**Background**

Canning and jar-filling plants receive their empty cans and jars on pallets, in layers with a separator sheet under each. People still unload many of these pallets by hand, from steps. We are a small firm that builds machines to order, each for one customer's hall. We want a high-level layer depalletizer: a machine that takes full pallets from a fork truck, delivers the containers layer by layer to an overhead line, and collects the sheets and empty pallets. We expect to build about 30 a year. It is a middle-priced product.

**Goals**

- Unload at least three layers a minute while a pallet is being worked.
- Accept stacks of 1,200 x 1,000 mm, up to 1,600 mm high and 1,000 kg, with containers 50 to 175 mm high.
- Let three full pallets wait, and hold at least four layers ready for the line.
- Remove every separator sheet and keep the sheets flat for return.
- Deliver empty pallets in piles of ten, where a fork truck can reach them.
- Hold the load safely if power or air fails.

**Constraints**

- Pallets are plastic, 1,200 x 1,000 x 150 mm and 18 kg. They arrive at 540 mm above the floor, long side across their travel.
- The customer's line takes containers at 2,450 mm.
- The machine must fit within 15.5 m x 6 m, and 4.2 m of height. It may weigh 5.5 t empty.
- Supply is 380 V, 50 Hz, three-phase, with at most 10 kW installed, and air at 6 bar.
- The hall is dry and indoors. Electrical equipment is to be IP54.
- Operators need safe access to the upper level, to EN ISO 14122-3.
- The customer's line provides fencing, light curtains and floor anchors.

# The design

**Getting a tonne up to 2,450 mm**

The first question is what moves, the stack or the layer. If the stack stays on the conveyor, its lowest layer stands at 540 + 150 = 690 mm. A head would have to go 1,760 mm down and up again for it, which is 7 s at 0.5 m/s. Three layers a minute leave me 20 s, and I will need about 18 of those for other moves. So I lift the stack instead. It then rises by one layer at a time, at most 177 mm with the sheet, or 1.4 s at 125 mm/s.

A four-post platform would carry the load centrally, but it would have to take a conveyor section, its gearmotor and its cable up with it. I choose a cantilever carriage with four forks that pass between the three chain strands. The forks wait 5 mm under the chains. At the bottom of their travel they are 30 mm under, so the empty pallet can roll out over the carriage.

The price is tilting moment. The stack's middle lies 871 mm from the pull of the chains: 9.81 kN x 0.871 m = 8.5 kN m. With the guide rollers 450 mm apart and two masts, that is 9.5 kN on each roller. At 300 mm apart it would be 14 kN. The rollers are bought combined bearings in hot-rolled mast channels. Each fork is an 80 x 60 x 5 tube. A quarter of the load at 400 mm from the beam gives 981 N m / 23,700 mm³ = 41 MPa, and 83 MPa if only two forks carry.

Stack, pallet and carriage weigh about 1,180 kg, so 11.6 kN. The 3 kW gearmotor gives 1,200 N m on a 17-tooth sprocket of 69 mm radius, which is 17.4 kN. Each duplex chain breaks at 106 kN and carries 5.8 kN. The 60 mm cross shaft twists by about 0.5 mm at the far chain, so the forks stay level. The motor's spring brake gives 40 N m x 82 / 0.069 m = 47 kN before losses, and holds without power.

Each chain runs inside a column of folded 4 mm sheet, closed by a 5 mm face plate. The columns also carry the masts and the head beam.

**Bringing pallets in**

Four conveyor sections stand in line: three waiting places at 1,500 mm pitch and one in the shaft. Their chains slide on HDPE strips. At an assumed friction of 0.25, a full stack needs 2.5 kN, and 175 N m on a sprocket of 52 mm radius gives 3.4 kN. On dry steel at 0.4 it would need 3.9 kN, more than the motor's rating.

In the shaft, two stainless plates close to 5 mm from the pallet and square the stack. Their cylinders have a regulator of their own, because 3.7 kN at full pressure would crush cans. At 1.5 bar it is 0.9 kN.

**Moving containers that have no lid**

Open cans give suction cups nothing to hold, and gripping a whole layer hard enough to lift it would dent them. So I slide the layer. A frame on two profile rails closes bars on three sides of it, and a gate stands on the fourth. It travels 1,750 mm onto a mesh belt. There the gate rises to 205 mm above the belt and clears a 175 mm jar.

If the pallet counts in the 1,600 mm, jars 175 mm high make eight layers of about 125 kg. Friction at 0.3 takes 370 N, and starting the layer and frame at 1 m/s² takes some 230 N more. The 63 N m worm gearmotor on pulleys of 51 mm radius gives 1.2 kN.

The sliding layer also drags its sheet. At each side a 10 mm ledge reaches under the sheet's margin, and a jaw pulls down on it with 282 N. Two jaws with two friction faces each add about 340 N of hold.

The belt runs 6,360 mm between its shafts. A sensor keeps the layers about 1,240 mm apart, so the 5,860 mm from the first layer's tail to the belt's end holds four of them. The table's frame is 304. The clamp bars and belt guides are painted steel and will show wear first.

**Sheets and empty pallets**

Sheets are flat and closed, so suction suits them. Ten cups of 42 N hold a 3 kg sheet with a factor of 14, which leaves room for leaky board. A trolley on a gantry carries them 1,820 mm to a store at the side. Above its top tray the store has 510 mm of depth, about 250 sheets; three more trays lie below. The trolley is aluminium and weighs about 35 kg with its head. Its upright cylinder is the machine's highest point.

A pallet collector in line with the shaft would put the pile under the belt and deck, out of a fork truck's reach. So a pusher sends each empty pallet round a corner onto a second roller bed. Two beams with fingers lift the pile, and the next pallet runs in below. Ten pallets weigh 1.8 kN. A hydraulic ram pulls 8 kN at 60 bar, and its load-holding valve keeps the pile up when power fails.

**Thirty a year, each for one hall**

This volume pays for no moulds or castings. Nearly every frame is S235 tube sawn to length, with laser-cut or folded plates, welded and painted. Thin walls take rivet nuts. Most tapped holes sit in thicker plates. Shafts are ground C45 bar with milled keyways. Gearmotors, guided cylinders, chains, rails and controls are bought.

The cabinet is bolted to the right column. Sweep, trolley and pile lift get their air and valve signals through one umbilical each, and the trolley's runs in a drag chain. The motor cables of the waiting places lie in wire trays under them.

The base is levelled first, then come the carriage, the side frames with their columns and posts, the head beam and the hoist. Conveyors, liners and collector follow. Stairs, walkway and two deck halves are bolted together and receive the belt table. The sweep, store, gantry and controls go on last. For service, a hatch behind each column opens on the lower sprocket. For work under the lift, an M16 bolt goes through each mast. There is no automatic fall arrest, so those bolts are a rule people must follow. The carriage must get a catch at each mast that grips when it drops too fast, worked out for the full 1,180 kg; that adds cost.

**Against the brief**

- Rate: to be tested. Sweep 3.5 s each way, trolley 3.6 s each way, cups 2 s, clamps 1.5 s and lift 1.4 s make 19 s at full speed, against 20. Starts and stops at 1 m/s² add 2 s, and creep comes on top, so one after another these moves miss the rate. Sweep and trolley must overlap in part. The cups travel lower than the top of the sweep's frame, so the overlap has to be timed to keep them apart, and worked out before release.
- Stack and containers: met for height and lifting force, not yet shown for the guide rollers. Even if the pallet comes on top of the 1,600 mm, the stack arrives with its top at 2,290 mm, below the 2,450 mm where layers are swept. The hoist has 17.4 kN for 11.6 kN. The rollers' 9.5 kN, plus the share of the carriage's own weight, must be checked against the maker's ratings for roller and channel before I release them. The side bars start 22 mm above the belt and still hold a 50 mm can.
- Waiting pallets and ready layers: met, with three and four.
- Sheets: removal and storage to be tested with worn board.
- Piles of ten: met, 1.8 kN on beams meant for 2 kN, and beside the machine. Half the pile at 705 mm from its saddle puts about 21 MPa in each beam, and S235 yields at 235.
- Holding the load: met for lift and pile; missed for a sheet on the cups, which drops if the air fails, and a power cut vents the air. The cups need check valves and a vacuum tank, sized by a test with worn board. Such board leaks, so the tank only delays the drop, and nobody may go under the cups until the sheet is off them.
- Heights of 540 and 2,450 mm: met.
- Size: met, 13.7 x 5.19 x 3.74 m in 15.5 x 6 x 4.2 m.
- Mass: estimated at 4.3 t, and nearer 4.9 t if I add up the pieces, against 5.5 t; to be weighed.
- Supply: met, 8.9 kW installed of 10 kW.
- IP54: to be tested on the finished cabinet. The motors are IP55.
- EN ISO 14122-3: met. The stair rails' tops run 969 mm above the treads' noses, where the standard asks 900 to 1,000. Carried on along the walkway, that height would be 131 mm short of the 1,100 it asks there. So the stair rails end at the landing, and the handrails start above them with their tops 1,116 mm above the deck. With a going as short as the rise, 171 mm, one going and two rises would make 513 mm, where the standard asks 600 to 660; a going of 270 mm makes 612. The treads are 600 mm long and 280 mm deep, so they overlap by 10 mm, and a nose on the landing does the same for the top one. Under each stair rail 971 mm would stand open; a knee rail leaves at most 471 mm, where 500 is allowed. A push of 300 N per metre of rail puts 266 N on a stair post, as the posts stand 888 mm apart along the slope, and bends it by about 20 mm, with 30 permitted. Under 1.5 kN a tread sags by less than 1 mm, with 2 permitted.
- Price: not costed.

To the buyer: the model that follows still lacks the catches at the masts, and the check valves and vacuum tank of the cups. I will not release the machine for building until all of them are in it.

design.py (build123d, millimetres) builds the pieces and their assembly, and ends with product, the parts list, where each made piece names the folder of its shop programs. Its other words: bodies: what moves as one, the first standing still; joins: how the copies of a body hold; joints: a tree, each at 0 in the pose drawn; stops: copies that meet at the end of a range; couples: gears, screws, belts and cables; cables: drawn only; order: each copy with the way it comes from, and how far; show: about six seconds of the product at work; carries: the load of its use; yearly: how many are made in a year; spec: the ratings, loads, sizes and flows of such a product; drives: what moves each axis; tools: tool points with their payload. Part 1 of 8:

FILE: design.py
"""High-level layer depalletizer for empty cans and jars.

Pallets travel along +y into a lined shaft. Forks lift the stack, a clamping frame sweeps each layer onto a mesh belt,
suction cups carry the separator sheets to a store, and the empty pallets are piled in a collector.
The fence and light curtains that keep people from the moving parts, and the floor anchors, belong to the line that it stands in.
"""
import math
from collections import defaultdict, namedtuple
from contextlib import contextmanager
from functools import cache

from build123d import *


X, Y, Z = Vector(1, 0, 0), Vector(0, 1, 0), Vector(0, 0, 1)
SIDES = (-1, 1)
STANDING = (Align.CENTER, Align.CENTER, Align.MIN)
HANGING = (Align.CENTER, Align.CENTER, Align.MAX)

# Forms of stock. Each lies about z and runs from z = 0 upward.
Tube = namedtuple("Tube", "w h wall length bevel", defaults=[0])
Channel = namedtuple("Channel", "w h wall length")
Flat = namedtuple("Flat", "w h length")
Strip = namedtuple("Strip", "length outline")
Rod = namedtuple("Rod", "d length")
Pipe = namedtuple("Pipe", "d wall length mitre copes", defaults=[0, ()])  # copes: where the axes of the rails cross that its ends are hollowed for
Bent = namedtuple("Bent", "d wall radius path")
Plate = namedtuple("Plate", "w h t")
Cut = namedtuple("Cut", "t outline")
Fold = namedtuple("Fold", "t length line")  # line: the middle of the sheet, from corner to corner
Shaft = namedtuple("Shaft", "d length keyways")  # ground bar h7
Turned = namedtuple("Turned", "d length bore taps", defaults=[(None, None)])  # taps: (thread, pitch, depth) at each end
ScrewHole = namedtuple("ScrewHole", "at along d depth tapped sunk")


def pitch_radius(chain, teeth):
    return chain.pitch / 2 / math.sin(math.pi / teeth)


def spaced(first, last, count):
    return [first + (last - first) * k / (count - 1) for k in range(count)]


def oblong(x0, x1, y0, y1):
    return [(x0, y0), (x1, y0), (x1, y1), (x0, y1)]


# Materials and finishes
GREY = ("mild steel S235", "#d3d6dc paint")
NAVY = ("mild steel S235", "#16305c paint")
YELLOW = ("mild steel S235", "#e0a21a paint")
DARK = ("mild steel S235", "#4a4d52 paint")
BLACK = ("mild steel S235", "#1c1c1e paint")
TEAL = ("mild steel S235", "#0b5876 paint")
ZINC = ("mild steel S235", "zinc steel")
SHAFTING = ("steel C45", "steel")
STAINLESS = ("stainless steel 304", "stainless steel")  # welded to mild steel with 309L filler
ALUMINIUM = ("aluminium 6061-T6", "aluminium")
POLYETHYLENE = ("HDPE", "#2a2a2a plastic")

CORNER = 2  # radius of laser-cut corners
DEBURR = 0.3
LEAD_IN = 1
GROUND_LEAD_IN = (0.4, 3)  # on the shafts that are too long for the lathe: depth and length
DRILL_POINT = 118
BEND_RADIUS = 1.25  # inside, in sheet thicknesses
TUBE_RADIUS = 1.5  # outside, in wall thicknesses
APPROACH = 200  # how far off a piece is when it is offered up
PLAY = 0.05  # a side, inside bought units

# ISO metric fasteners, by thread diameter: bolts 8.8, cap screws 12.9, all fitted with medium thread-locker
PITCH = {4: 0.7, 5: 0.8, 6: 1, 8: 1.25, 10: 1.5, 12: 1.75, 14: 2, 16: 2, 20: 2.5}
CLEARANCE = {4: 4.5, 5: 5.5, 6: 6.6, 8: 9, 10: 11, 12: 13.5, 14: 15.5, 16: 17.5, 20: 22}
HEXAGON = {4: (7, 2.8, 3.2), 5: (8, 3.5, 4.7), 6: (10, 4, 5.2), 8: (13, 5.3, 6.8), 10: (16, 6.4, 8.4), 12: (18, 7.5, 10.8), 14: (21, 8.8, 12.8),
        16: (24, 10, 14.8), 20: (30, 12.5, 18)}  # flats, head, nut
CAP_HEAD = {4: (7, 3), 5: (8.5, 4), 6: (10, 5), 8: (13, 6), 10: (16, 8), 12: (18, 10)}  # diameter, key
RIVET_NUTS = {4: (6, 10.5, 5), 5: (7, 12, 6), 6: (9, 15, 8), 8: (11, 17, 10), 10: (13, 21, 12)}  # hole, length, thread
SCREW_LENGTHS = (8, 10, 12, 16, *range(20, 71, 5), *range(80, 161, 10))
SUNK_HEAD = 2.24  # ISO 10642, in diameters
KEYS = {25: (8, 7, 4), 35: (10, 8, 5), 60: (18, 11, 7)}  # DIN 6885: width, height, depth in the shaft

# Flange bearing units UCFL205, 207 and 212, by bore
Unit = namedtuple("Unit", "length width bolts screw flange hub ring height")
UNITS = {25: Unit(130, 68, 99, 14, 13, 27, 34, 36), 35: Unit(161, 90, 130, 14, 15, 34, 46, 44), 60: Unit(250, 140, 202, 20, 20, 48, 76, 68)}

# Roller chains to ISO 606
Chain = namedtuple("Chain", "pitch roller inner width height rows tooth")
CHAIN_08B = Chain(pitch=12.7, roller=8.51, inner=7.75, width=17, height=11.8, rows=(0,), tooth=7.2)
CHAIN_12B2 = Chain(pitch=19.05, roller=12.07, inner=11.68, width=42, height=16, rows=(-9.73, 9.73), tooth=10.8)
CHAIN_16B2 = Chain(pitch=25.4, roller=15.88, inner=17.02, width=68, height=21, rows=(-15.94, 15.94), tooth=15.8)

# Worm gearmotors with hollow shafts
Gear = namedtuple("Gear", "bore width half offset neck motor_d motor_l bolts screw")
WORM_50 = Gear(bore=25, width=92, half=60, offset=50, neck=92, motor_d=140, motor_l=220, bolts=60, screw=8)
WORM_63 = Gear(bore=25, width=112, half=72, offset=63, neck=95, motor_d=156, motor_l=320, bolts=67, screw=8)
WORM_75 = Gear(bore=35, width=120, half=86, offset=75, neck=112, motor_d=156, motor_l=250, bolts=92, screw=8)
WORM_130 = Gear(bore=60, width=220, half=135, offset=130, neck=180, motor_d=200, motor_l=400, bolts=152, screw=12)
FIN = (3, 8, 20)  # a motor's fins: thickness, height, number


# The load
PALLET = (1200, 1000, 150)
PAYLOAD_KG = 1000
SHEET = (*PALLET[:2], 2)  # a separator lies under each layer; the top one comes off with the straps
SHEET_MARGIN = 20  # the containers stand so far inside its edge

# Infeed: three waiting places and the section in the shaft, each with three carrying chains
PLACE_PITCH = 1500
PLACE_COUNT = 3
SHAFT_SECTION = 1900
PLACE_DRIVE, SHAFT_DRIVE = 880, 540  # the drive shaft, from the section's start
CHAIN_TOP = 540
STRAND_PITCH = 540
STRAND_GAP = 50
STRAND_T = 3
STRAND_BOTTOM = 330
STRAND_TOP = 515
STRAND_END = 4
STRAND_HALF = STRAND_GAP / 2 + STRAND_T
INFEED_HALF = STRAND_PITCH + STRAND_HALF
INFEED_TEETH = 17
INFEED_R = pitch_radius(CHAIN_12B2, INFEED_TEETH)
IDLER_Y = 70
IDLER_Z = CHAIN_TOP - CHAIN_12B2.height / 2 - INFEED_R
IDLER_BOLT = 12
IDLER_RACE = 28
IDLER_WIDTH = 46
DRIVE_Z = 400
SNUB_SPAN = 115
SNUB_Z = 432
SNUB_D = 60
SPARE_HOLES = [(y, z) for y in (175, 245, 325) for z in (SNUB_Z, SNUB_Z + 32)]  # from the drive shaft
TAKE_UP = (105, 205)  # a slot for the snub roller of the slack run, worth two pitches of chain
LEG_Y = 205
LEG_X = 505
TRACK_END = 135
TIE_Y = 180
TIE_Z = 501.5
SIDE_CHAIN_X, SIDE_TEETH, SIDE_HUB = -475, (14, 26), 30  # a light fourth chain beside the left strand of each waiting place, 4 below the pallet
SIDE_SNUB, SIDE_TAKE_UP = (72, 468), 22  # a roller before the drive shaft wraps that chain round its sprocket, and tightens it in a slot
FOOT_THREAD = 20
FOOT_TOP = 70
FOOT_D = 120
FOOT_STUD = 135
RAIL_X = 640
RAIL_Z = 570
BRACKET_Y = 135
BRACKET_Z = 480
PHOTOCELL_Z = 700
INFEED_GEAR = Gear(bore=35, width=105, half=70, offset=(-85, -165), neck=85, motor_d=156, motor_l=250, bolts=60, screw=10)
MOTOR_FOOT = (-275, -140, 100)  # the gearmotor's foot from the shaft: along, down, and its height
PHOTOCELL, LENS_OFFSET = (26, 55, 20), 15


def infeed_wheels(length, drive_y):
    snub = -(SNUB_D + CHAIN_12B2.height) / 2 - PLAY
    return [(IDLER_Y, IDLER_Z, INFEED_R), (drive_y - sum(TAKE_UP) / 2, SNUB_Z, snub), (drive_y, DRIVE_Z, INFEED_R), (drive_y + SNUB_SPAN, SNUB_Z, snub),
            (length - IDLER_Y, IDLER_Z, INFEED_R)]


def side_wheels():
    idler, driver = [pitch_radius(CHAIN_08B, teeth) for teeth in SIDE_TEETH]
    snub = -(SNUB_D + CHAIN_08B.height) / 2 - PLAY
    return [(TIE_Y, TIE_Z, idler), (PLACE_DRIVE - SIDE_SNUB[0], SIDE_SNUB[1], snub), (PLACE_DRIVE, DRIVE_Z, driver), (PLACE_PITCH - TIE_Y, TIE_Z, idler)]


STRAND_SIDE = Cut(t=STRAND_T, outline=oblong(STRAND_END, PLACE_PITCH - STRAND_END, STRAND_BOTTOM, STRAND_TOP))
LONG_STRAND_SIDE = Cut(t=STRAND_T, outline=oblong(STRAND_END, SHAFT_SECTION - STRAND_END, STRAND_BOTTOM, STRAND_TOP))
STRAND_CAP = Plate(w=2 * STRAND_HALF, h=160, t=STRAND_T)
CHAIN_TRACK = Tube(w=STRAND_GAP, h=25, wall=3, length=PLACE_PITCH - 2 * TRACK_END)
LONG_CHAIN_TRACK = Tube(*CHAIN_TRACK[:3], SHAFT_SECTION - 2 * TRACK_END)
GUIDE_FLOOR, GUIDE_LIP, GUIDE_GROOVE = 10, 8, CHAIN_12B2.width + 1  # the chain runs between two lips
GUIDE_HALF = [(STRAND_GAP / 2, 0), (STRAND_GAP / 2, GUIDE_FLOOR + GUIDE_LIP), (GUIDE_GROOVE / 2, GUIDE_FLOOR + GUIDE_LIP), (GUIDE_GROOVE / 2, GUIDE_FLOOR)]
CHAIN_GUIDE = Strip(length=CHAIN_TRACK.length, outline=[*GUIDE_HALF, *[(-x, y) for x, y in reversed(GUIDE_HALF)]])
LONG_CHAIN_GUIDE = Strip(LONG_CHAIN_TRACK.length, CHAIN_GUIDE.outline)
GUIDE_SCREW_END, GUIDE_SCREW_PITCH = 100, 290  # from a guide's end; the widest pitch, at which it still lies flat when warm
SNUB_SPACER = Plate(w=40, h=40, t=STRAND_PITCH + SIDE_CHAIN_X - STRAND_HALF - STRAND_GAP / 2)
WIRE_TRAY, WIRE_TRAY_Z, TRAY_WIRE, TRAY_MESH = (100, PLACE_PITCH - 20, 50), 200, 4, 100
INFEED_CROSS_TUBE = Tube(w=100, h=50, wall=2.5, length=2 * INFEED_HALF)
LEG_SOLE = Plate(w=100, h=60, t=FOOT_THREAD)
INFEED_LEG = Channel(w=100, h=50, wall=4, length=STRAND_BOTTOM - INFEED_CROSS_TUBE.h - FOOT_TOP - LEG_SOLE.t)
TIE_ROD = Rod(d=16, length=STRAND_PITCH - 2 * STRAND_HALF)
CROSS_AXLE = Turned(*TIE_ROD, 0, ((8, 1.25, 18), (8, 1.25, 18)))
MOTOR_PLATE = Fold(t=4, length=STRAND_PITCH + 2 * STRAND_HALF,
        line=[(MOTOR_FOOT[0] - 2, 185), (MOTOR_FOOT[0] - 2, STRAND_BOTTOM - 2), (-10, STRAND_BOTTOM - 2)])
BEARING_PAD = Plate(w=170, h=96, t=15)
SHAFT_HOLE = 50
SIDE_RAIL = Tube(w=30, h=50, wall=3, length=PLACE_PITCH - 2)
LONG_SIDE_RAIL = Tube(*SIDE_RAIL[:3], SHAFT_SECTION - 2)
RAIL_BRACKET = Fold(t=8, length=50, line=[(INFEED_HALF, BRACKET_Z), (RAIL_X + SIDE_RAIL.w / 2 + 4, BRACKET_Z),
        (RAIL_X + SIDE_RAIL.w / 2 + 4, RAIL_Z + SIDE_RAIL.h / 2)])
SENSOR_STALK = Rod(d=12, length=190)
SPLICE_PLATE = Plate(w=120, h=50, t=6)
INFEED_SHAFT_HALF = INFEED_HALF + BEARING_PAD.t + UNITS[35].height
INFEED_SHAFT = Shaft(d=35, length=2 * INFEED_SHAFT_HALF, keyways=[(0, 2 * INFEED_SHAFT_HALF)])

# Tower: a base, two side frames of post, ties and hoist column, and the head beam
SHAFT_Y, LEVEL = 1520, 2450  # middle of the stack; height at which layers are swept
BASE_X = 970
BASE_Y = 340
BASE_TOP = 270
BASE_TIES = (375, 2745)
BASE_FEET = (450, 2330)
POST_X = 1020
POST_Y = 775
POST_TOP = 2490
TIE_HEIGHTS = (590, 2095)
COLUMN_X = (865, 1095)
COLUMN_Y = (2040, 2630)
COLUMN_TOP = 3585
COLUMN_T = 4
COLUMN_MID = (sum(COLUMN_X) / 2, sum(COLUMN_Y) / 2)
HOIST_Y = 2460
HOIST_Z = 3440
HOIST_TEETH = 17
HOIST_CHAIN_X = 990
HOIST_PITCHES = 256
HOIST_TAKE_UP = 30
HOIST_IDLER_Z = HOIST_Z - (HOIST_PITCHES - HOIST_TEETH) * CHAIN_16B2.pitch / 2
HOIST_R = pitch_radius(CHAIN_16B2, HOIST_TEETH)
HOIST_HOLE = 80
HAND_HOLE = (2180, 3440, 200)
HEAD_Y = 2505
HEAD_Z = 3425
HEAD_BOLTS = [(2352, 3272), (2352, 3420), (2352, 3562), (2480, 3272), (2600, 3272)]
CROSS_Y = 2540
CROSS_HEIGHTS = (900, 2240)
SWEEP_BEAM_X = 795
SWEEP_BEAM_Z = 2565
SWEEP_SEAT_Y = 2200
BASE_BEAM = Tube(w=200, h=200, wall=4, length=2440)
BASE_CAP = Plate(w=BASE_BEAM.w - 4, h=BASE_BEAM.h - 4, t=3)
BASE_TIE = Tube(w=60, h=180, wall=3, length=2 * BASE_X - BASE_BEAM.w)
BASE_SOLE = Plate(w=BASE_BEAM.w + LEG_SOLE.h, h=80, t=LEG_SOLE.t)  # it runs under both walls of the beam
POST_PAD = Plate(w=120, h=250, t=15)
POST_SOLE = Plate(*POST_PAD[:2], 12)
COLUMN_PAD = Plate(w=COLUMN_X[1] - COLUMN_X[0], h=700, t=POST_PAD.t)
COLUMN_SOLE = Plate(*COLUMN_PAD[:2], POST_SOLE.t)
FRAME_FOOT = BASE_TOP + POST_PAD.t + POST_SOLE.t
EAR_PAD = Plate(w=60, h=100, t=12)
POST_CAP = Plate(w=96, h=146, t=4)
POST = Tube(w=100, h=150, wall=3, length=POST_TOP - POST_CAP.t - FRAME_FOOT)
SIDE_TIE = Tube(w=100, h=120, wall=4, length=COLUMN_Y[0] - POST_Y - POST.h / 2)
COLUMN_FACE = Cut(t=5, outline=oblong(*COLUMN_Y, FRAME_FOOT, COLUMN_TOP))
COLUMN_LINE = [(x, side * (COLUMN_Y[1] - COLUMN_Y[0] - COLUMN_T) / 2) for side in SIDES
        for x in (COLUMN_X[0] + COLUMN_FACE.t, COLUMN_X[1] - COLUMN_T / 2)[::-side]]
LEFT_COLUMN = Fold(t=COLUMN_T, length=COLUMN_TOP - FRAME_FOOT, line=COLUMN_LINE)
RIGHT_COLUMN = Fold(*LEFT_COLUMN)
HOIST_BEARING_PAD = Plate(w=150, h=270, t=20)
HOIST_GEAR_PAD = Plate(w=270, h=270, t=12)
SWEEP_SEAT = Flat(w=45, h=60, length=200)
HEAD_FLANGE = Cut(t=8, outline=oblong(2330, COLUMN_Y[1], 3250, COLUMN_TOP))
HEAD_BEAM = Tube(w=220, h=250, wall=3, length=2 * (COLUMN_X[0] - HEAD_FLANGE.t))
HOIST_LEFT = -1250  # the shaft's end in the gearmotor
HOIST_KEY = (-1185, 110)  # middle and length
HOIST_LENGTH = 2435
HOIST_HUB = 56


def keyways_for(keys, start, d):
    return [(middle - start - (length - KEYS[d][0]) / 2, middle - start + (length - KEYS[d][0]) / 2) for middle, length in keys]


HOIST_SHAFT = Shaft(d=60, length=HOIST_LENGTH,
        keyways=keyways_for([HOIST_KEY, *((side * HOIST_CHAIN_X, HOIST_HUB) for side in SIDES)], HOIST_LEFT, 60))
HOIST_RACE = 52
HOIST_IDLER_SPACER = Turned(d=40, length=70, bore=21)  # faced to suit the welded column
JACK_LUG, JACK_RISE, JACK_SCREW = Plate(w=40, h=40, t=12), 45, (12, 70)  # a screw over each spacer pushes the lower sprocket down its slots
HATCH, HATCH_Z = (160, 400), 525  # in each column's back: for the lower sprocket, its jack screws, and the chain's nuts when the lift is down
HATCH_COVER = Plate(w=200, h=430, t=1.5)
COLUMN_INSIDE = COLUMN_X[1] - COLUMN_X[0] - COLUMN_T - COLUMN_FACE.t

# Lift: a cantilever carriage with four forks, on combined bearings in two mast channels
FORK_TOP = 1290
FORK_X = (-415, -140, 140, 415)
LIFT_BEAM_Y = 1970
LIFT_TRAVEL = (-780, 1040)
LAST_LAYER = LEVEL - FORK_TOP - PALLET[2]  # the lift when the pallet's deck is level with the belt
MAST = Channel(w=103, h=40, wall=8, length=2385)  # stitch-welded to the column along both flanges
MAST_Y = 2150
MAST_FOOT = 100
MAST_TRACK = 70.5
ROLLER_D, ROLLER_REACH, ROLLER_PLATE, ROLLER_BOLTS = 70.1, 74, (120, 80, 15), (90, 50)  # reach: from its plate to the channel's back
ROLLER_RISE, ANCHOR_RISE = (-350, 100), 118  # above the forks
ROLLER_SHIM = Plate(*ROLLER_PLATE[:2], 4)  # picked from 1 to 8 thick, to suit the welded frames
ROLLER_STAND = ROLLER_REACH + ROLLER_SHIM.t
LOCK_BOLT, LOCK_Z = (16, 120), 1700  # for work under the lift, a bolt goes through each mast below the rollers; it is kept in the buffer arm
CHEEK_X = COLUMN_X[0] - ROLLER_STAND
CHEEK_TOP = 150
LIFT_CHEEK = Cut(t=16, outline=[(1910, -165), (2030, -165), (2080, -400), (2220, -400), (2356, -42), (2356, CHEEK_TOP), (1910, CHEEK_TOP)])
LIFT_BEAM = Tube(w=100, h=150, wall=6, length=2 * (CHEEK_X - LIFT_CHEEK.t))
FORK = Tube(w=80, h=60, wall=5, length=1020)
FORK_HEEL, HEEL_SPAN = Cut(t=8, outline=[(0, 0), (0, -80), (15, -80), (150, -10), (150, 0)]), 56  # two under each fork reach the beam's bottom wall
PALLET_CATCH, CATCH_X, CATCH_RISE = Plate(w=120, h=70, t=8), 280, 22  # they stop a stack while the lift waits, and sink under the chains with it
LIFT_WAIT = CHAIN_TOP - 5  # the forks' top while a stack comes in
CHAIN_ANCHOR = Flat(w=50, h=60, length=235)
ANCHOR_BLOCK = Flat(w=30, h=100, length=CHAIN_16B2.width)  # bolted between the chain's attachment plates
ANCHOR_Y = HOIST_Y - HOIST_R - (CHAIN_16B2.height + CHAIN_ANCHOR.w) / 2 - ANCHOR_BLOCK.w
CHAIN_LUG = (37, 26, 3.2)  # attachment M2: its tip and its holes from the pitch line, and its thickness
CHEEK_RIB = Plate(w=60, h=CHEEK_TOP, t=10)
CHEEK_BOX_Y = LIFT_BEAM_Y - LIFT_BEAM.w / 2 + CHEEK_RIB.t
CHEEK_BOX = Tube(*CHEEK_RIB[:2], 4, 390)  # it takes the anchor's moment to the beam in torsion
LIFT_STOP = Flat(w=100, h=MAST.h, length=SWEEP_BEAM_Z - SWEEP_SEAT.h / 2 - MAST_FOOT - MAST.length)  # welded to mast, column and sweep seat
ROLLER_X = COLUMN_X[0] - 25  # the middle of the main rollers' tread
BUFFER_ARM = Flat(w=80, h=20, length=180)
BUFFER_GUSSET = Cut(t=8, outline=[(0, 0), (0, -150), (15, -150), (125, -15), (125, 0)])
BUFFER = (70, 100)

# Shaft: the two side liners close to 5 from the pallet and square the stack; the back liner stands still
LINER_X = 680
LINER_Y = (880, 1900)
LINER_TOP = 2365
BACK_Y = 2035
BACK_BOTTOM = 760
LINER_MID = sum(LINER_Y) / 2
Guided = namedtuple("Guided", "bore stroke w h length rod screw")
BIG_SLIDE = Guided(bore=63, stroke=75, w=162, h=78, length=125, rod=20, screw=10)  # a guided air cylinder
SMALL_SLIDE = Guided(bore=40, stroke=75, w=120, h=54, length=120, rod=16, screw=8)
LONG_SLIDE = Guided(bore=40, stroke=200, w=120, h=54, length=245, rod=16, screw=8)
JAW_SLIDE = Guided(bore=20, stroke=15, w=80, h=34, length=50, rod=10, screw=5)
SLIDE_PLATE = 12
SLIDE_NOSE = 18
CYLINDER_SHELF = Plate(w=320, h=180, t=10)
SQUARING_Z = (TIE_HEIGHTS[0] + SIDE_TIE.h / 2 + CYLINDER_SHELF.t + BIG_SLIDE.h / 2, TIE_HEIGHTS[1] - SIDE_TIE.h / 2 + BIG_SLIDE.h / 2)
LINER_BOTTOM = SQUARING_Z[0] - 20
SIDE_LINER = Plate(w=LINER_Y[1] - LINER_Y[0], h=LINER_TOP - LINER_BOTTOM, t=1.5)
LINER_STILE = Tube(w=100, h=40, wall=2, length=SIDE_LINER.h)
LINER_RAIL = Tube(w=40, h=40, wall=2, length=SIDE_LINER.w - 2 * LINER_STILE.h)
LINER_PAD = Plate(w=220, h=60, t=15)
TRANSFER_W = 239
TRANSFER_T = 12
TRANSFER_BEVEL = (44, 11)  # the tip reaches over the belt, to 1 above it
TRANSFER_RAMP = (24, 4)  # for a layer that stops low
TRANSFER_COUNT, TRANSFER_GAP = 3, 2  # short lengths side by side, with room to grow when warm
TRANSFER_PITCH = PALLET[0] / TRANSFER_COUNT
TRANSFER_SPAN, TRANSFER_ROWS = 280, (35, 80)  # between each length's screws; their rows from the front edge, behind the ramp
TRANSFER_PLATE = Strip(length=TRANSFER_PITCH - TRANSFER_GAP, outline=[(0, 0), (TRANSFER_W - TRANSFER_BEVEL[0], 0), (TRANSFER_W, TRANSFER_BEVEL[1]),
        (TRANSFER_W, TRANSFER_T), (TRANSFER_RAMP[0], TRANSFER_T), (0, TRANSFER_T - TRANSFER_RAMP[1])])
BACK_LINER = Plate(w=1140, h=LEVEL - TRANSFER_T - BACK_BOTTOM, t=1.5)
BACK_TOP_RAIL = Tube(w=100, h=40, wall=3, length=BACK_LINER.w)
BACK_STILE = Tube(w=40, h=40, wall=2, length=BACK_LINER.h - BACK_TOP_RAIL.h)
CROSS_FLANGE = Plate(w=100, h=170, t=8)
CROSS_TIE = Tube(w=80, h=80, wall=3, length=2 * (COLUMN_X[0] - CROSS_FLANGE.t))
BACK_STRUT = Tube(w=40, h=40, wall=2, length=CROSS_Y - CROSS_TIE.w / 2 - BACK_Y - BACK_LINER.t - BACK_STILE.h)

# Sheet holders: at each side the ledge of a bar slides under the sheet's margin, and a jaw pinches the sheet on it while the top layer is swept.
# At the last layer the ledge stops against the pallet, and the jaw's lip presses the sheet on the deck.
HOLDER_X = 930
HOLDER_SPAN = 720
HOLDER_BAR_X = (SHEET[0] - SHEET_MARGIN) / 2 + SMALL_SLIDE.stroke
HOLDER_FOOT = TIE_HEIGHTS[1] + SIDE_TIE.h / 2
HOLDER_SOLE = Plate(w=170, h=840, t=6)
HOLDER_POST = Tube(w=50, h=80, wall=2, length=400)
HOLDER_BAR = Tube(w=50, h=80, wall=3, length=HOLDER_SPAN - HOLDER_POST.h)
HOLDER_SHIELD = Cut(t=3, outline=[(-410, 2470), (410, 2470), (250, 2660), (-20, 2700), (-410, 2690)])
HOLDER_BRACE = Cut(t=4, outline=[(0, 2470), (HOLDER_POST.w, 2470), (HOLDER_POST.w, 2560), (8, 2680), (0, 2680)])
HOLDER_SHELF = Plate(w=200, h=140, t=10)
SHEET_GRIPPER = Flat(w=25, h=70, length=500)
GRIPPER_REBATE = (15, 60)  # under the ledge: room for the next sheet, or the pallet, below a layer of short cans
GRIPPER_WEB = SHEET_GRIPPER.w - GRIPPER_REBATE[0]
JAW_SEAT, JAW_LIP, JAW_SPAN = LEVEL - 5, 8, 340  # the bar's top; the jaw's reach past its face; between the jaw's two cylinders
HOLDER_Z = JAW_SEAT - SHEET_GRIPPER.h / 2
SHEET_JAW = Plate(w=JAW_LIP + SHEET_GRIPPER.w + JAW_SLIDE.h, h=SHEET_GRIPPER.length, t=8)

# Toothed belts, 8 mm pitch and 30 wide, and size 20 profile rails: shared by the sweep and the sheet traverse
PULLEY_TEETH = 40
BELT_W = 30
BELT_PITCH = 8
BELT_BACK = 1.5
BELT_LAND = 0.7
PULLEY_R = PULLEY_TEETH * BELT_PITCH / math.tau
PULLEY_HALF, PULLEY_HUB, PULLEY_OFF = 19, (56, 35), 35  # half width; hub's diameter and reach; belt's middle from the wall
RAIL = (20, 17.5)  # shimmed straight and parallel on its tube
RAIL_PITCH, RAIL_END, SHORT_RAIL = 60, 20, 280  # the pile beams and the side clamps run on the same short rail
BLOCK = (44, 30, 77.5)
BLOCK_HOLES = (32, 36)
RAIL_SINK = (9.5, 8.5)
ECCENTRIC = 5  # turning an idler about its bolt tightens the belt
END_BUFFER = (25, 20)
OVERTRAVEL = 20  # from each working place to the buffers
CREEP = 200  # a switch slows the carriage so far before the one that stops it
PULLEY_KEY = (10, 50)  # its middle from the belt's, and its length


def pulley_keys(half):
    return [(side * (half - PULLEY_KEY[0]), PULLEY_KEY[1]) for side in SIDES]


# Sweep: a frame on two rails. Three clamp bars close round the layer; the fourth side is a gate, which rises to leave it on the belt.
SWEEP_TRAVEL = 1750
SWEEP_FRONT = 660
SWEEP_START = 860
SWEEP_PULLEYS = (780, 4230)
SWEEP_PROP_Y = 4080
SWEEP_Y = SHAFT_Y + SWEEP_TRAVEL
SWEEP_BLOCKS = 500
SIDE_OPEN = 650
FRONT_OPEN = 550
GATE_OPEN = 525
CLAMP_GAP, SIDE_GAP = 5, 22  # under the end bars; under the side bars, which pass over the sheet jaws
CLAMP_POSTS = (-330, 0, 330)
SIDE_POSTS = 450
CLAMP_RAIL_X, CLAMP_RAIL_Z, CLAMP_BLOCKS = 680, 2755, (70, 155)  # two rails take each side bar's tilting moment off its cylinder
PAD_OFFSET = 5
SWEEP_BEAM = Tube(w=50, h=150, wall=3, length=3440)
LEFT_SWEEP_BEAM = Tube(*SWEEP_BEAM)
SWEEP_OUTER = SWEEP_BEAM_X + SWEEP_BEAM.w / 2
SWEEP_INNER = SWEEP_BEAM_X - SWEEP_BEAM.w / 2
SWEEP_TOP = SWEEP_BEAM_Z + SWEEP_BEAM.h / 2
IDLER_BUSH = Turned(d=24, length=SWEEP_BEAM.w, bore=CLEARANCE[IDLER_BOLT])
SWEEP_PAD = Plate(w=127, h=120, t=10)
SWEEP_DECK = SWEEP_TOP + BLOCK[1] + SWEEP_PAD.t
BELT_HANGER = Tube(w=140, h=60, wall=6, length=64)
SWEEP_PULLEY_Z = SWEEP_DECK - BELT_HANGER.h - BELT_BACK - PULLEY_R
FRONT_BEAM = Tube(w=50, h=120, wall=3, length=2 * SWEEP_OUTER)
FRONT_BEAM_Z = 2535
FRONT_HOLES = (22, 800)  # diameter and spacing
FRONT_APRON, APRON_X = Plate(w=820, h=50, t=3), 220
SWEEP_NOSE = Cut(t=15, outline=oblong(SWEEP_FRONT, SWEEP_START + 100, FRONT_BEAM_Z - FRONT_BEAM.h / 2, SWEEP_TOP))
SWEEP_EAR = Plate(w=300, h=100, t=10)
EAR_Z = FRONT_BEAM_Z - (FRONT_BEAM.h + SWEEP_EAR.h) / 2
STOP_PLATE = Plate(w=50, h=55, t=10)
SWEEP_SIDE = Tube(w=40, h=100, wall=2, length=1280)
SWEEP_END = Tube(*SWEEP_SIDE[:3], 1400)
CLAMP_SHELF = Plate(w=130, h=115, t=12)
CLAMP_Z = SWEEP_DECK + SWEEP_SIDE.h + CLAMP_SHELF.t + SMALL_SLIDE.h / 2
CLAMP_SHOE = Cut(t=10, outline=[(490, 2725), (700, 2725), (700, 2852), (640, 2852), (600, 2785), (490, 2785)])
CLAMP_HEAD = Tube(w=40, h=50, wall=3, length=SWEEP_SIDE.length - 2 * (SWEEP_END.w + BLOCK[1] + CLAMP_SHOE.t))
SIDE_CLAMP_BAR = Tube(w=20, h=60, wall=2, length=950)
END_CLAMP_BAR = Tube(*SIDE_CLAMP_BAR[:3], 1140)
CLAMP_POST = Tube(w=50, h=20, wall=2, length=CLAMP_Z - CLAMP_HEAD.h / 2 - LEVEL - SIDE_GAP - SIDE_CLAMP_BAR.h)
CLAMP_BAR_Z = LEVEL + CLAMP_GAP + SIDE_CLAMP_BAR.h / 2
CLAMP_PAD = Plate(w=180, h=END_CLAMP_BAR.h, t=10)
FRONT_SHELF = Plate(720, *CLAMP_SHELF[1:])
FRONT_SHELF_Z = CLAMP_BAR_Z + PAD_OFFSET + SMALL_SLIDE.h / 2
FRONT_POST = Tube(*CLAMP_POST[:3], SWEEP_DECK - FRONT_SHELF_Z - FRONT_SHELF.t)
GATE_PLATE = Plate(w=CLAMP_SHELF.w, h=270, t=CLAMP_SHELF.t)
LAYER_SENSOR_X, LAYER = 665, 120  # the sensor is set to the containers' height, 45 to 195
LAYER_SENSOR_AIM = 24  # it looks at the layer's corner, between the front bar and the side bar
SENSOR_ARM = Flat(w=40, h=12, length=190)
BELT_CLAMP, BELT_GROOVE = Plate(w=60, h=8 * BELT_PITCH, t=12), (5.2, 3.6)  # HTD 8M: eight teeth of each end lie in a plate of their own
SWEEP_SHAFT_START = -SWEEP_OUTER - SWEEP_NOSE.t - UNITS[25].height
SWEEP_GEAR_X = SWEEP_OUTER + SWEEP_NOSE.t + WORM_63.width / 2
SWEEP_SHAFT = Shaft(d=25, length=SWEEP_GEAR_X + WORM_63.width / 2 - SWEEP_SHAFT_START,
        keyways=keyways_for([*pulley_keys(SWEEP_INNER - PULLEY_OFF), (SWEEP_GEAR_X, 70)], SWEEP_SHAFT_START, 25))
SWEEP_RAIL = 48 * RAIL_PITCH + 2 * RAIL_END

# Buffer table: an acetal mesh belt between stainless sides
MESH_W = 1230
MESH_T = 10
MESH_R = 55
MESH_Y = (2290, 8650)
MESH_Z = LEVEL - MESH_T - MESH_R
MESH_WHEELS = spaced(-590, 590, 5)
MESH_WHEEL_W = 50
MESH_KEY = 45
TABLE_X = 625
TABLE_BOTTOM = CROSS_HEIGHTS[1] + CROSS_TIE.h / 2
TABLE_FLANGE = 45
GUIDE_Y = (3780, 9200)
GUIDE_Z, GUIDE_RAISED = 2485, 2530  # 15 clear of the belt for cans; a second hole in the posts for tall jars
GUIDE_POSTS = spaced(3900, 8460, 4)
TABLE_END = Plate(w=180, h=130, t=15)
TABLE_START = MESH_Y[0] + TABLE_END.w / 2
TABLE_SIDE = Fold(t=3, length=(MESH_Y[1] - MESH_Y[0] - TABLE_END.w) / 3,
        line=[(TABLE_FLANGE, TABLE_BOTTOM + 1.5), (1.5, TABLE_BOTTOM + 1.5), (1.5, LEVEL - 1.5), (25, LEVEL - 1.5)])
TABLE_BEARER = Tube(w=40, h=40, wall=1.5, length=2 * TABLE_X)
RETURN_BAR = Pipe(d=25, wall=1.5, length=2 * TABLE_X)
TABLE_RUNNER = Tube(w=25, h=25, wall=1.5, length=6000)
WEAR_STRIP = Channel(w=36, h=15, wall=5, length=TABLE_RUNNER.length)  # screwed at its start, free to grow along its runner
SWEEP_PROP = Cut(t=6, outline=[(TABLE_X + TABLE_SIDE.t, 2300), (700, 2300), (SWEEP_OUTER, 2430), (SWEEP_OUTER, 2480), (SWEEP_INNER, 2480), (720, 2430),
        (TABLE_X + TABLE_SIDE.t, 2430)])
PROP_CAP = Plate(w=SWEEP_BEAM.w, h=90, t=10)
GUIDE_POST = Flat(w=8, h=30, length=100)
BELT_GUIDE = Tube(w=15, h=40, wall=1.5, length=GUIDE_Y[1] - GUIDE_Y[0])
RIGHT_BELT_GUIDE = Tube(*BELT_GUIDE)
PROP_WEB_Y = SWEEP_PROP_Y - 25
BELT_SENSOR_AT = (670, PROP_WEB_Y - (SWEEP_PROP.t + SENSOR_STALK.d) / 2)  # the sweep waits until the last layer has passed it
GUIDE_WINDOW = 20  # the belt's sensor looks through the right guide
MESH_SHAFT_HALF = TABLE_X + TABLE_END.t + UNITS[35].height
GEAR_SPACER = Turned(d=22, length=50, bore=9)
MESH_GEAR_X = TABLE_X + TABLE_END.t + GEAR_SPACER.length + WORM_75.width / 2
MESH_TAIL_SHAFT = Shaft(d=35, length=2 * MESH_SHAFT_HALF, keyways=keyways_for([(x, MESH_KEY) for x in MESH_WHEELS], -MESH_SHAFT_HALF, 35))
MESH_DRIVE_SHAFT = Shaft(d=35, length=MESH_SHAFT_HALF + MESH_GEAR_X + WORM_75.width / 2,
        keyways=[*MESH_TAIL_SHAFT.keyways, *keyways_for([(MESH_GEAR_X, 90)], -MESH_SHAFT_HALF, 35)])
STEADY_X, STEADY_BORE, STEADY_REACH = 140, 35.5, 70  # two plain bearings take the belt's pull off the middle of the drive shaft
SHAFT_STEADY = Strip(length=20, outline=oblong(2 - STEADY_REACH, 38, -37, 37))
STEADY_LUG = Plate(w=40, h=70, t=10)
LARGE_WASHER = (24, 8.4, 2)  # ISO 7093
STEADY_BEARER = Tube(w=100, h=50, wall=2, length=2 * TABLE_X)

# Deck under the buffer table, with a walkway and stairs at the left. Stairs, walkway and two deck halves travel apart and are bolted together.
# The deck is the table's stand and no workplace: rails close the walkway's end.
DECK_Z = 1540
DECK_X = (-1850, 1250)
DECK_Y = (5040, 8920)
WALK_X = -1250
WALK_Y = 950
STAIR_RISES, STAIR_GOING, TREAD_DEPTH, STAIR_TOP = 9, 270, 280, 930  # top: the front of the landing's nose
STAIR_SLOPE = DECK_Z / STAIR_RISES / STAIR_GOING
STAIR_WAY = Vector(0, 1, STAIR_SLOPE).normalized()
STRINGER_Y = STAIR_TOP - STAIR_RISES * STAIR_GOING + TREAD_DEPTH / 2 + 35  # where a stringer's middle line meets the floor
STAIR_POSTS = spaced(-1340, 910, 4)  # the first is the stair rail's own foot
HANDRAIL_D, HANDRAIL_RISE, KNEE_RISE = 32, 950, 445  # rises: the stair rails and their knee rails above the treads' noses
WALK_POSTS = spaced(WALK_Y + 20, DECK_Y[0] - 45, 8)
GUARD_Z, GUARD_KNEE_Z = DECK_Z + 1100, DECK_Z + 590  # the walkway's handrails and knee rails, to EN ISO 14122-3
TOP_END_Y = WALK_POSTS[-1] + 40  # the top end rail slides in between the handrails' ends


def above_noses(y, rise):
    """A height over the line through the treads' noses."""
    return DECK_Z + (y - STAIR_TOP) * STAIR_SLOPE + rise


DECK_EDGE = Tube(w=50, h=100, wall=2, length=(DECK_Y[1] - DECK_Y[0]) / 2)
DECK_JOIST = Tube(w=50, h=80, wall=2, length=DECK_X[1] - DECK_X[0] - 2 * DECK_EDGE.w)
TRESTLE_JOIST = Tube(w=80, h=DECK_JOIST.h, wall=2.5, length=DECK_JOIST.length)
DECK_PLATE = Plate(w=DECK_EDGE.length, h=DECK_JOIST.length / 2, t=2)
WALK_MID = (DECK_X[0] + WALK_X) / 2
WALK_BOLTS = [WALK_MID + side * 150 for side in SIDES]
DECK_BOLTS = [*WALK_BOLTS, *(sum(DECK_X) - x for x in WALK_BOLTS)]
WALKWAY_EDGE = Tube(*DECK_EDGE[:3], DECK_Y[0] - WALK_Y)
WALKWAY_JOIST = Tube(*DECK_JOIST[:3], WALK_X - DECK_X[0] - 2 * DECK_EDGE.w)
WALKWAY_PLATE = Plate(w=WALKWAY_JOIST.length, h=WALKWAY_EDGE.length / 2 - 2, t=3)
JOIST_Z = DECK_Z - DECK_PLATE.t - DECK_JOIST.h / 2
DECK_LEG_SOLE = Plate(w=100, h=100, t=LEG_SOLE.t)
DECK_LEG_CAP = Plate(w=100, h=100, t=4)
DECK_LEG_FOOT = 90
DECK_LEG = Tube(w=100, h=100, wall=2.5, length=DECK_Z - DECK_EDGE.h - DECK_LEG_CAP.t - DECK_LEG_FOOT - DECK_LEG_SOLE.t)
TRESTLE_LEG = Tube(w=60, h=TRESTLE_JOIST.w, wall=2, length=830)
TRESTLE_BAR = Tube(w=60, h=60, wall=2.5, length=1400)
STRINGER_W, STRINGER_H = 40, 120  # the stringers stand outside the treads
STRINGER_CUTS = STRINGER_H / 2 / STAIR_SLOPE, STRINGER_H / 2 * STAIR_SLOPE  # from each end to where its slanting cut crosses the middle line
LANDING_PLATE = Plate(w=WALK_X - DECK_X[0] + 2 * STRINGER_W, h=210, t=5)
LANDING_NOSE = Flat(w=WALK_Y - LANDING_PLATE.t - STAIR_TOP, h=5, length=WALK_X - DECK_X[0])
STAIR_STRINGER = Tube(w=STRINGER_W, h=STRINGER_H, wall=2, length=(WALK_Y - LANDING_PLATE.t - STRINGER_Y) / STAIR_WAY.Y + sum(STRINGER_CUTS),
        bevel=-math.degrees(math.atan(STAIR_SLOPE)))  # the bevel of its top; its foot is sawn level with the floor
STAIR_TREAD = Fold(t=4, length=WALK_X - DECK_X[0],
        line=[(2 - TREAD_DEPTH / 2, -35), (2 - TREAD_DEPTH / 2, -2), (TREAD_DEPTH / 2 - 2, -2), (TREAD_DEPTH / 2 - 2, -35)])
STAIR_RAIL = Bent(d=HANDRAIL_D, wall=2, radius=100, path=[(0, STAIR_POSTS[0], 5), (0, STAIR_POSTS[0], above_noses(STAIR_POSTS[0], HANDRAIL_RISE)),
        (0, STAIR_POSTS[-1] + HANDRAIL_D / 2, above_noses(STAIR_POSTS[-1] + HANDRAIL_D / 2, HANDRAIL_RISE))])
STAIR_POST = Pipe(d=HANDRAIL_D, wall=2, length=1090, mitre=math.degrees(math.atan(STAIR_SLOPE)))
RAIL_FOOT, COPE = DECK_Z - DECK_EDGE.h, 12  # cope: a hollowed end stops so far short of the rail's axis
POST_PITCH = WALK_POSTS[1] - WALK_POSTS[0]
WALKWAY_POST = Pipe(d=HANDRAIL_D, wall=2.5, length=GUARD_Z - COPE - RAIL_FOOT, mitre=0, copes=(GUARD_Z - RAIL_FOOT,))
RAIL_CAP = Rod(d=HANDRAIL_D, length=5)
HANDRAIL = Pipe(d=HANDRAIL_D, wall=2, length=TOP_END_Y + HANDRAIL_D - STAIR_TOP)
TOE_PLATE = Plate(w=WALKWAY_EDGE.length / 2, h=100, t=2)  # two are stitch-welded along each edge of the walkway
HANDRAIL_X = (DECK_X[0] - HANDRAIL_D / 2, WALK_X + HANDRAIL_D / 2)
RAIL_SPAN = HANDRAIL_X[1] - HANDRAIL_X[0]
END_COPE = 13  # an end rail slides down its posts past the knee rails
END_RAIL = Pipe(d=25, wall=2, length=RAIL_SPAN - 2 * END_COPE, mitre=0, copes=(-END_COPE, RAIL_SPAN - END_COPE))
KNEE_RAIL = Pipe(d=25, wall=2, length=POST_PITCH - 2 * COPE, mitre=0, copes=(-COPE, POST_PITCH - COPE))
STAIR_PITCH = (STAIR_POSTS[1] - STAIR_POSTS[0]) / STAIR_WAY.Y  # from post to post along the slope
STAIR_KNEE_RAIL = Pipe(d=25, wall=2, length=STAIR_PITCH - 2 * COPE, mitre=0, copes=(-COPE, STAIR_PITCH - COPE))

# Sheet store: three walls round four trays; its mouth is 20 wider than a sheet all round
STORE_X, STORE_HALF, STORE_TOP, STORE_SKIRT = (1200, 2500), 520, 2630, 40  # half: the walls' inner faces from the middle
STORE_RAILS = (STORE_SKIRT + 30, 905, 1750, STORE_TOP - 30)
STORE_TRAYS = (490, 1010, 1560, 2120)
TRAY_TIP = 2240
STORE_MID = sum(STORE_X) / 2
STORE_WALL = Plate(w=STORE_X[1] - STORE_X[0], h=STORE_TOP - STORE_SKIRT, t=1.2)
STORE_END_WALL = Plate(2 * STORE_HALF, *STORE_WALL[1:])
STORE_STILE = Tube(w=60, h=30, wall=1.5, length=STORE_WALL.h)
STORE_SOLE = Plate(w=STORE_STILE.w, h=STORE_STILE.h, t=10)
STORE_FOOT, STORE_STUD = (50, 90, 5), (10, 70)
STORE_RAIL = Tube(w=25, h=60, wall=1.5, length=(STORE_WALL.w - 3 * STORE_STILE.w) / 2)
STORE_SIDE_RAIL = Tube(w=60, h=60, wall=4, length=2 * STORE_HALF)
STORE_TRAY = Fold(t=1.2, length=2 * STORE_HALF, line=[(STORE_X[0] + 20, -90), (STORE_X[0] + 20, 0), (TRAY_TIP, 0), (TRAY_TIP, -90)])
NOTICE_PLATE = Plate(w=445, h=295, t=1.2)
NOTICE = (2190, 1410)

# Sheet gantry, with the cup head over the store
GANTRY_X = (-900, 2590)
GANTRY_HALF = 450
GANTRY_TOP = 3190
TRAVERSE = 1820
GANTRY_BEAM_HALF = 320
GANTRY_BEAM_START = -330
GANTRY_BELT_HALF = 395
GANTRY_PULLEYS = (-650, 2490)
GANTRY_WALL = GANTRY_BELT_HALF + PULLEY_OFF
DRIVE_WALL = 465
GANTRY_SIDE = Tube(w=60, h=60, wall=2.5, length=GANTRY_X[1] - GANTRY_X[0])
GANTRY_END = Tube(*GANTRY_SIDE[:3], 2 * GANTRY_HALF - GANTRY_SIDE.w)
GANTRY_LEFT_LEG = Tube(*GANTRY_SIDE[:3], GANTRY_TOP - GANTRY_SIDE.h - SWEEP_TOP + SWEEP_BEAM.h)
GANTRY_PAD = Plate(w=GANTRY_SIDE.w, h=SWEEP_BEAM.h, t=20)
GANTRY_CAP = Plate(w=GANTRY_SIDE.w - 2, h=GANTRY_SIDE.h - 2, t=2)
GANTRY_SOLE = Plate(w=GANTRY_SIDE.w, h=150, t=8)
GANTRY_RIGHT_LEG = Tube(*GANTRY_SIDE[:3], GANTRY_TOP - GANTRY_SIDE.h - STORE_TOP - GANTRY_SOLE.t)
GANTRY_BEAM = Tube(w=50, h=100, wall=3, length=GANTRY_PULLEYS[1] - 100 - GANTRY_BEAM_START)
TROLLEY_Z = GANTRY_TOP + GANTRY_BEAM.h + BLOCK[1]
GANTRY_PULLEY_Z = TROLLEY_Z - BELT_BACK - PULLEY_R
GANTRY_DRIVE_PLATE = Cut(t=15, outline=oblong(-75, 75, GANTRY_TOP - GANTRY_PULLEY_Z, 75))
GANTRY_IDLER_PLATE = Cut(t=10, outline=oblong(-100, 100, GANTRY_TOP - GANTRY_PULLEY_Z, 95))
TRAVERSE_SHAFT_START = -DRIVE_WALL - GANTRY_DRIVE_PLATE.t - UNITS[25].height
TRAVERSE_GEAR = DRIVE_WALL + GANTRY_DRIVE_PLATE.t + WORM_50.width / 2
TRAVERSE_SHAFT = Shaft(d=25, length=TRAVERSE_GEAR + WORM_50.width / 2 - TRAVERSE_SHAFT_START,
        keyways=keyways_for([*pulley_keys(GANTRY_BELT_HALF), (TRAVERSE_GEAR, 70)], TRAVERSE_SHAFT_START, 25))
TROLLEY_PAD = Plate(w=400, h=215, t=10)
TROLLEY_HALF = 150
TROLLEY_SPAN = 260

TROLLEY_BOTTOM = 3130
TROLLEY_TOP = 3460
TROLLEY_BLOCKS = 150
TROLLEY_CHEEK = Cut(t=8, outline=[(side * y, z) for side in SIDES
        for y, z in [(60, TROLLEY_BOTTOM), (60, 3260), (TROLLEY_SPAN, 3300), (TROLLEY_SPAN, 3345), (60, 3345), (60, TROLLEY_TOP)][::side]])
CUP_STROKE = 300
CUP_PRESS = 10  # a sheet is taken at sweep level, once its layer has gone; the stroke ends so far into the bellows and sprung stems
CUP_Z = LEVEL + CUP_STROKE - CUP_PRESS
CUP_GUIDE_X = 105
AirCylinder = namedtuple("AirCylinder", "bore side length cap bolts collar rod shoulder")
ISO_50 = AirCylinder(bore=50, side=65, length=406, cap=33, bolts=46.5, collar=40, rod=20, shoulder=37)  # ISO 15552
ROD_THREAD = (16, 1.5, 32)
Bush = namedtuple("Bush", "d length flange thick bolts")
BUSH = Bush(d=32, length=80, flange=54, thick=8, bolts=30.4)
TROLLEY_FLOOR = Plate(w=2 * TROLLEY_HALF, h=110, t=10)
TROLLEY_DECK = Plate(*TROLLEY_FLOOR)
TROLLEY_ROOF = Plate(*TROLLEY_FLOOR)
CUP, CUP_STEM, CUP_SPAN = (40, 35), 115, (500, 390)  # diameter and height; half spans
CUPS = [(x, side * CUP_SPAN[1]) for x in spaced(-CUP_SPAN[0], CUP_SPAN[0], 4) for side in SIDES] + [(side * CUP_SPAN[0], 0) for side in SIDES]
CUP_FRAME_SIDE = Tube(w=30, h=30, wall=3, length=2 * CUP_SPAN[0] + 40)
CUP_FRAME_BAR = Tube(*CUP_FRAME_SIDE[:3], 2 * CUP_SPAN[1] - CUP_FRAME_SIDE.w)
CUP_FRAME_HUB = Plate(w=560, h=300, t=10)
CUP_FRAME_TOP = CUP_Z + CUP[1] + CUP_STEM + CUP_FRAME_SIDE.h
CUP_HUB_TOP = CUP_FRAME_TOP + CUP_FRAME_HUB.t
ROD_EXTENSION = Turned(d=28, length=TROLLEY_Z + TROLLEY_DECK.t - ISO_50.shoulder - CUP_HUB_TOP, bore=0, taps=((10, 1.5, 25), (*ROD_THREAD[:2], 36)))
CUP_GUIDE_ROD = Turned(d=20, length=TROLLEY_BOTTOM + TROLLEY_FLOOR.t + CUP_STROKE - CUP_HUB_TOP, bore=0, taps=((10, 1.5, 25), None))
GANTRY_RAIL = 37 * RAIL_PITCH + 2 * RAIL_END
DRAG_CHAIN, DRAG_CHAIN_X, DRAG_CHAIN_Y = (50, 38, 42), (-120, 2274), SHAFT_Y - GANTRY_HALF  # width, height, pitch; its lower run lies still and its bend goes with the trolley
DRAG_ANCHOR_X = DRAG_CHAIN_X[0] + DRAG_CHAIN[2]  # only the first two links are screwed down, so that the lower run can lift off behind the trolley
DRAG_CHAIN_ARM = Plate(w=600, h=56, t=6)
DRAG_BEND, DRAG_TAIL = 450, 150  # the bend's middle from the trolley's; the upper run
DRAG_RADIUS = (TROLLEY_Z + TROLLEY_PAD.t + DRAG_CHAIN_ARM.t - GANTRY_TOP) / 2
EJECTOR = (150, 50, 55)
HOSE_BIGHT = 150  # the ejectors' hoses and leads pay it out as the cups go down
PANEL = (380, 260, 120)
PANEL_Z = 2880
PANEL_SPAN = 300
PANEL_HANGER = Flat(w=10, h=40, length=270)
SHEET_EYE = (1010, 26, 3090)  # a sensor looks down on the sheet as the cups carry it past: x, from the gantry's front, z
SHEET_EYE_BRACKET = Fold(t=4, length=125, line=[(-2, GANTRY_TOP - 25), (-2, SHEET_EYE[2] + 2), (2 * SHEET_EYE[1], SHEET_EYE[2] + 2)])


# Two roller beds, each driven by one tangential chain. A bed runs along its own y, with the chain at its -x side.
BED_HALF = 690
BED_TOP = CHAIN_TOP - 8
BED_HEAD = CHAIN_TOP + 20
BED_BOTTOM = 420
BED_BASE = 210
CARRIER_D = 60
CARRIER_AXLE = 15
BED_TEETH = 14
BED_CHAIN_X = -668
BED_R = pitch_radius(CHAIN_08B, BED_TEETH)
CARRIER_Z = CHAIN_TOP - CARRIER_D / 2
PILE_X = 2385
PILE_Y = 4010
DECK_EYE_Z = CHAIN_TOP + PALLET[2] - 20  # where a sensor sees the edge of an empty pallet's deck
CARRIER_PITCH = 12 * CHAIN_08B.pitch
BED_TAKE_UP = 16  # the gearmotor slides in slots to tighten the chain
Bed = namedtuple("Bed", "rollers drive ends legs shoes")
OUTFEED = Bed(rollers=[2110 + CARRIER_PITCH * k for k in range(16)], drive=2110 + 198 * CHAIN_08B.pitch, ends=(2060, 4700), legs=(2330, 3200, 4015),
        shoes=(2950, 3790))
COLLECTOR = Bed(rollers=[2973 - CARRIER_PITCH * k for k in range(14)], drive=2973 - 168 * CHAIN_08B.pitch, ends=(760, 3035), legs=(1050, 2200, 2670),
        shoes=(1700, 2330))
CHAIN_SHOE = Flat(w=40, h=12, length=100)  # it carries the return run
PILE_STOP_X = 3005
STOP_SEAT_Y = PILE_Y + PALLET[1] / 2 + 10
OUTFEED_SIDE = Cut(t=5, outline=[*oblong(*OUTFEED.ends, BED_BOTTOM, BED_HEAD)[:3], (STOP_SEAT_Y, BED_HEAD), (STOP_SEAT_Y, BED_TOP),
        (OUTFEED.ends[0], BED_TOP)])
OUTFEED_DRIVE_SIDE = Cut(t=5, outline=oblong(*OUTFEED.ends, BED_BOTTOM, BED_HEAD))
COLLECTOR_SIDE = Cut(t=5, outline=[*oblong(*COLLECTOR.ends, BED_BOTTOM, BED_HEAD)[:3], (PILE_STOP_X, BED_HEAD), (PILE_STOP_X, BED_TOP),
        (COLLECTOR.ends[0], BED_TOP)])
PILE_STOP = Tube(w=30, h=20, wall=2, length=2 * (BED_HALF + COLLECTOR_SIDE.t))
COLLECTOR_DRIVE_SIDE = Cut(t=5, outline=oblong(*COLLECTOR.ends, BED_BOTTOM, BED_HEAD))
OUTFEED_CHAIN_RAIL = Flat(w=40, h=12, length=OUTFEED.ends[1] - OUTFEED.ends[0])  # it covers the chain and keeps it on the sprockets
COLLECTOR_CHAIN_RAIL = Flat(*OUTFEED_CHAIN_RAIL[:2], COLLECTOR.ends[1] - COLLECTOR.ends[0])
CHAIN_RAIL_Z = BED_HEAD - OUTFEED_CHAIN_RAIL.h / 2
CHAIN_RAIL_SCREWS, CHAIN_RAIL_END = 7, 200
CHAIN_RAIL_SLIDE = 10  # the middle screw places the rail; the others are only snug, and slide in slots as it grows and shrinks
BED_LEG = Tube(w=40, h=100, wall=2.5, length=BED_BOTTOM + 50 - BED_BASE)
BED_SLEEPER = Tube(w=100, h=100, wall=2.5, length=1620)
BED_STUB_SHAFT = Shaft(d=25, length=155, keyways=[(7, 69), (131, 148)])

# A pusher moves the empty pallet from one bed to the other
PUSH_STROKE = 1100
PUSH_BARREL = (1330, 60, 60)
PUSH_SLIDER = (150, 70, 20)
PUSH_Z = 320
PUSHER_BEARER = Tube(w=80, h=50, wall=3, length=2 * (BED_HALF + OUTFEED_SIDE.t))
PUSHER_DOG = Fold(t=10, length=80, line=[(60, 5), (-70, 5), (-70, 230)])
PALLET_STOP = Tube(w=40, h=80, wall=2, length=2 * (BED_HALF + OUTFEED_SIDE.t))

# Pallet collector: two beams with fingers take the pile by its lowest pallet, and a ram lifts it
GUARD_HALF = BED_SLEEPER.length / 2
GUARD_TOP = 1080
GUARD_END = 3270
PILE_MAST_X = 1520
PILE_MAST_TOP = 1980
PILE_TRAVEL, PILE_BEAM_Z, PILE_RAILS, PILE_GUIDE = (-200, 60), 890, (890, 1190), (620, 720)  # guide: foot and length
FINGER_SPAN = 450
FINGER_GRIP = PALLET[1] / 2 + 5
COLLECTOR_POST_CAP = Plate(w=120, h=50, t=12)
COLLECTOR_POST = Tube(*COLLECTOR_POST_CAP[:2], 4, PILE_MAST_TOP - 100 - COLLECTOR_POST_CAP.t - BED_BASE)
COLLECTOR_HEAD = Tube(w=120, h=100, wall=3, length=2 * (GUARD_HALF + COLLECTOR_POST.h))
COLLECTOR_SILL = Tube(w=50, h=100, wall=2.5, length=GUARD_END - PILE_MAST_X + COLLECTOR_POST.w / 2)
GUARD_RAIL = Tube(w=50, h=100, wall=2, length=COLLECTOR_SILL.length - COLLECTOR_POST.w)
GUARD_CAP = Plate(w=GUARD_RAIL.w - 1, h=GUARD_RAIL.h - 1, t=2)
GUARD_POST = Tube(w=100, h=50, wall=2, length=GUARD_TOP - GUARD_RAIL.h - BED_BASE)
PILE_CHEEK = Plate(w=190, h=420, t=12)
PILE_TRAVERSE = Tube(w=50, h=80, wall=4, length=2 * (GUARD_HALF - ROLLER_STAND - PILE_CHEEK.t))
PILE_FACE = PILE_MAST_X + PILE_CHEEK.w / 2 + 25
PILE_WEB = Plate(w=840, h=PILE_RAILS[1] - PILE_RAILS[0] - PILE_TRAVERSE.h, t=10)
RAM_LUG = Plate(w=170, h=120, t=20)
RAM_PAD = Plate(w=120, h=160, t=15)
BEAM_SADDLE = Plate(w=200, h=420, t=10)
PILE_BLOCKS = (42, 158)  # two on each rail, astride the beam
PILE_VANE = Flat(w=40, h=6, length=350)
PILE_SWITCHES = (-195, -35, 55)  # the lift where the vane's tip is seen: fingers in the lowest pallet, pile set down, pile up
SADDLE_LUG = Plate(w=60, h=220, t=15)
PILE_BEAM = Tube(w=50, h=120, wall=3, length=3035 - PILE_FACE - BLOCK[1] - BEAM_SADDLE.t)
PILE_BEAM_CAP = Plate(w=PILE_BEAM.w - 2, h=PILE_BEAM.h - 2, t=2)
BEAM_GUSSET = Cut(t=8, outline=[(0, 0), (190, 0), (190, 15), (15, 200), (0, 200)])
PILE_FINGER = Fold(t=8, length=100, line=[(-65, 794), (4, 794), (4, 1000), (40, 1075)])
Ram = namedtuple("Ram", "bore d rod length flange")
RAM = Ram(bore=50, d=66, rod=28, length=400, flange=12)
RAM_TOP = PILE_MAST_TOP - COLLECTOR_HEAD.h - RAM_PAD.t
RAM_REACH = RAM_TOP - PILE_RAILS[1] - PILE_TRAVERSE.h / 2 - RAM_LUG.t

# Hydraulic power unit
TANK_X = 2510
TANK_Y = 2725
TANK_SIZE = (430, 450, 290)
TANK = Fold(t=2.5, length=TANK_SIZE[1] - 5, line=[(-TANK_SIZE[0] / 2, TANK_SIZE[2]), (-TANK_SIZE[0] / 2, 1.25), (TANK_SIZE[0] / 2, 1.25),
        (TANK_SIZE[0] / 2, TANK_SIZE[2])])
TANK_END = Plate(w=TANK_SIZE[0] + TANK.t, h=TANK_SIZE[2], t=TANK.t)
TANK_LID = Plate(w=TANK_SIZE[0] + 16, h=TANK_SIZE[1] + 16, t=8)
GAUGE_PAD = Plate(w=40, h=265, t=12)  # inside the tank, for the gauge and the drain plug
GAUGE_AT = (40, 215)
GAUGE_BOLTS = 76
GAUGE_T = 14
DRAIN_Z = 25
PUMP_AT = (-80, 40)
PUMP_FOOT = (130, 210, 10)
PUMP_AXIS = 100
VALVE_AT = (150, 60)
VALVE_BLOCK = (110, 200, 60)
FILLER = (-150, -150)
SUCTION = 145  # the pump's ports from the middle of its foot


# Control cabinet, on the right column behind the sheet store
CABINET_Y = 2490
CABINET_Z = 700
CABINET_W = 800
CABINET_D = 300
CABINET_LIP = 30
CABINET_VENTS = (160, 840)
VENT_HOLE = 210
VENT_SIDE = 250
ENTRY, ENTRY_PITCH, SIGNAL_ROW, POWER_ROW = (110, 740, 10), 20, 25, 65  # rows from the mounting plate
DEVICE_ROWS = (800, 950, 1200, 1440, 1600)
DEVICE_FOOT = (12, 4)
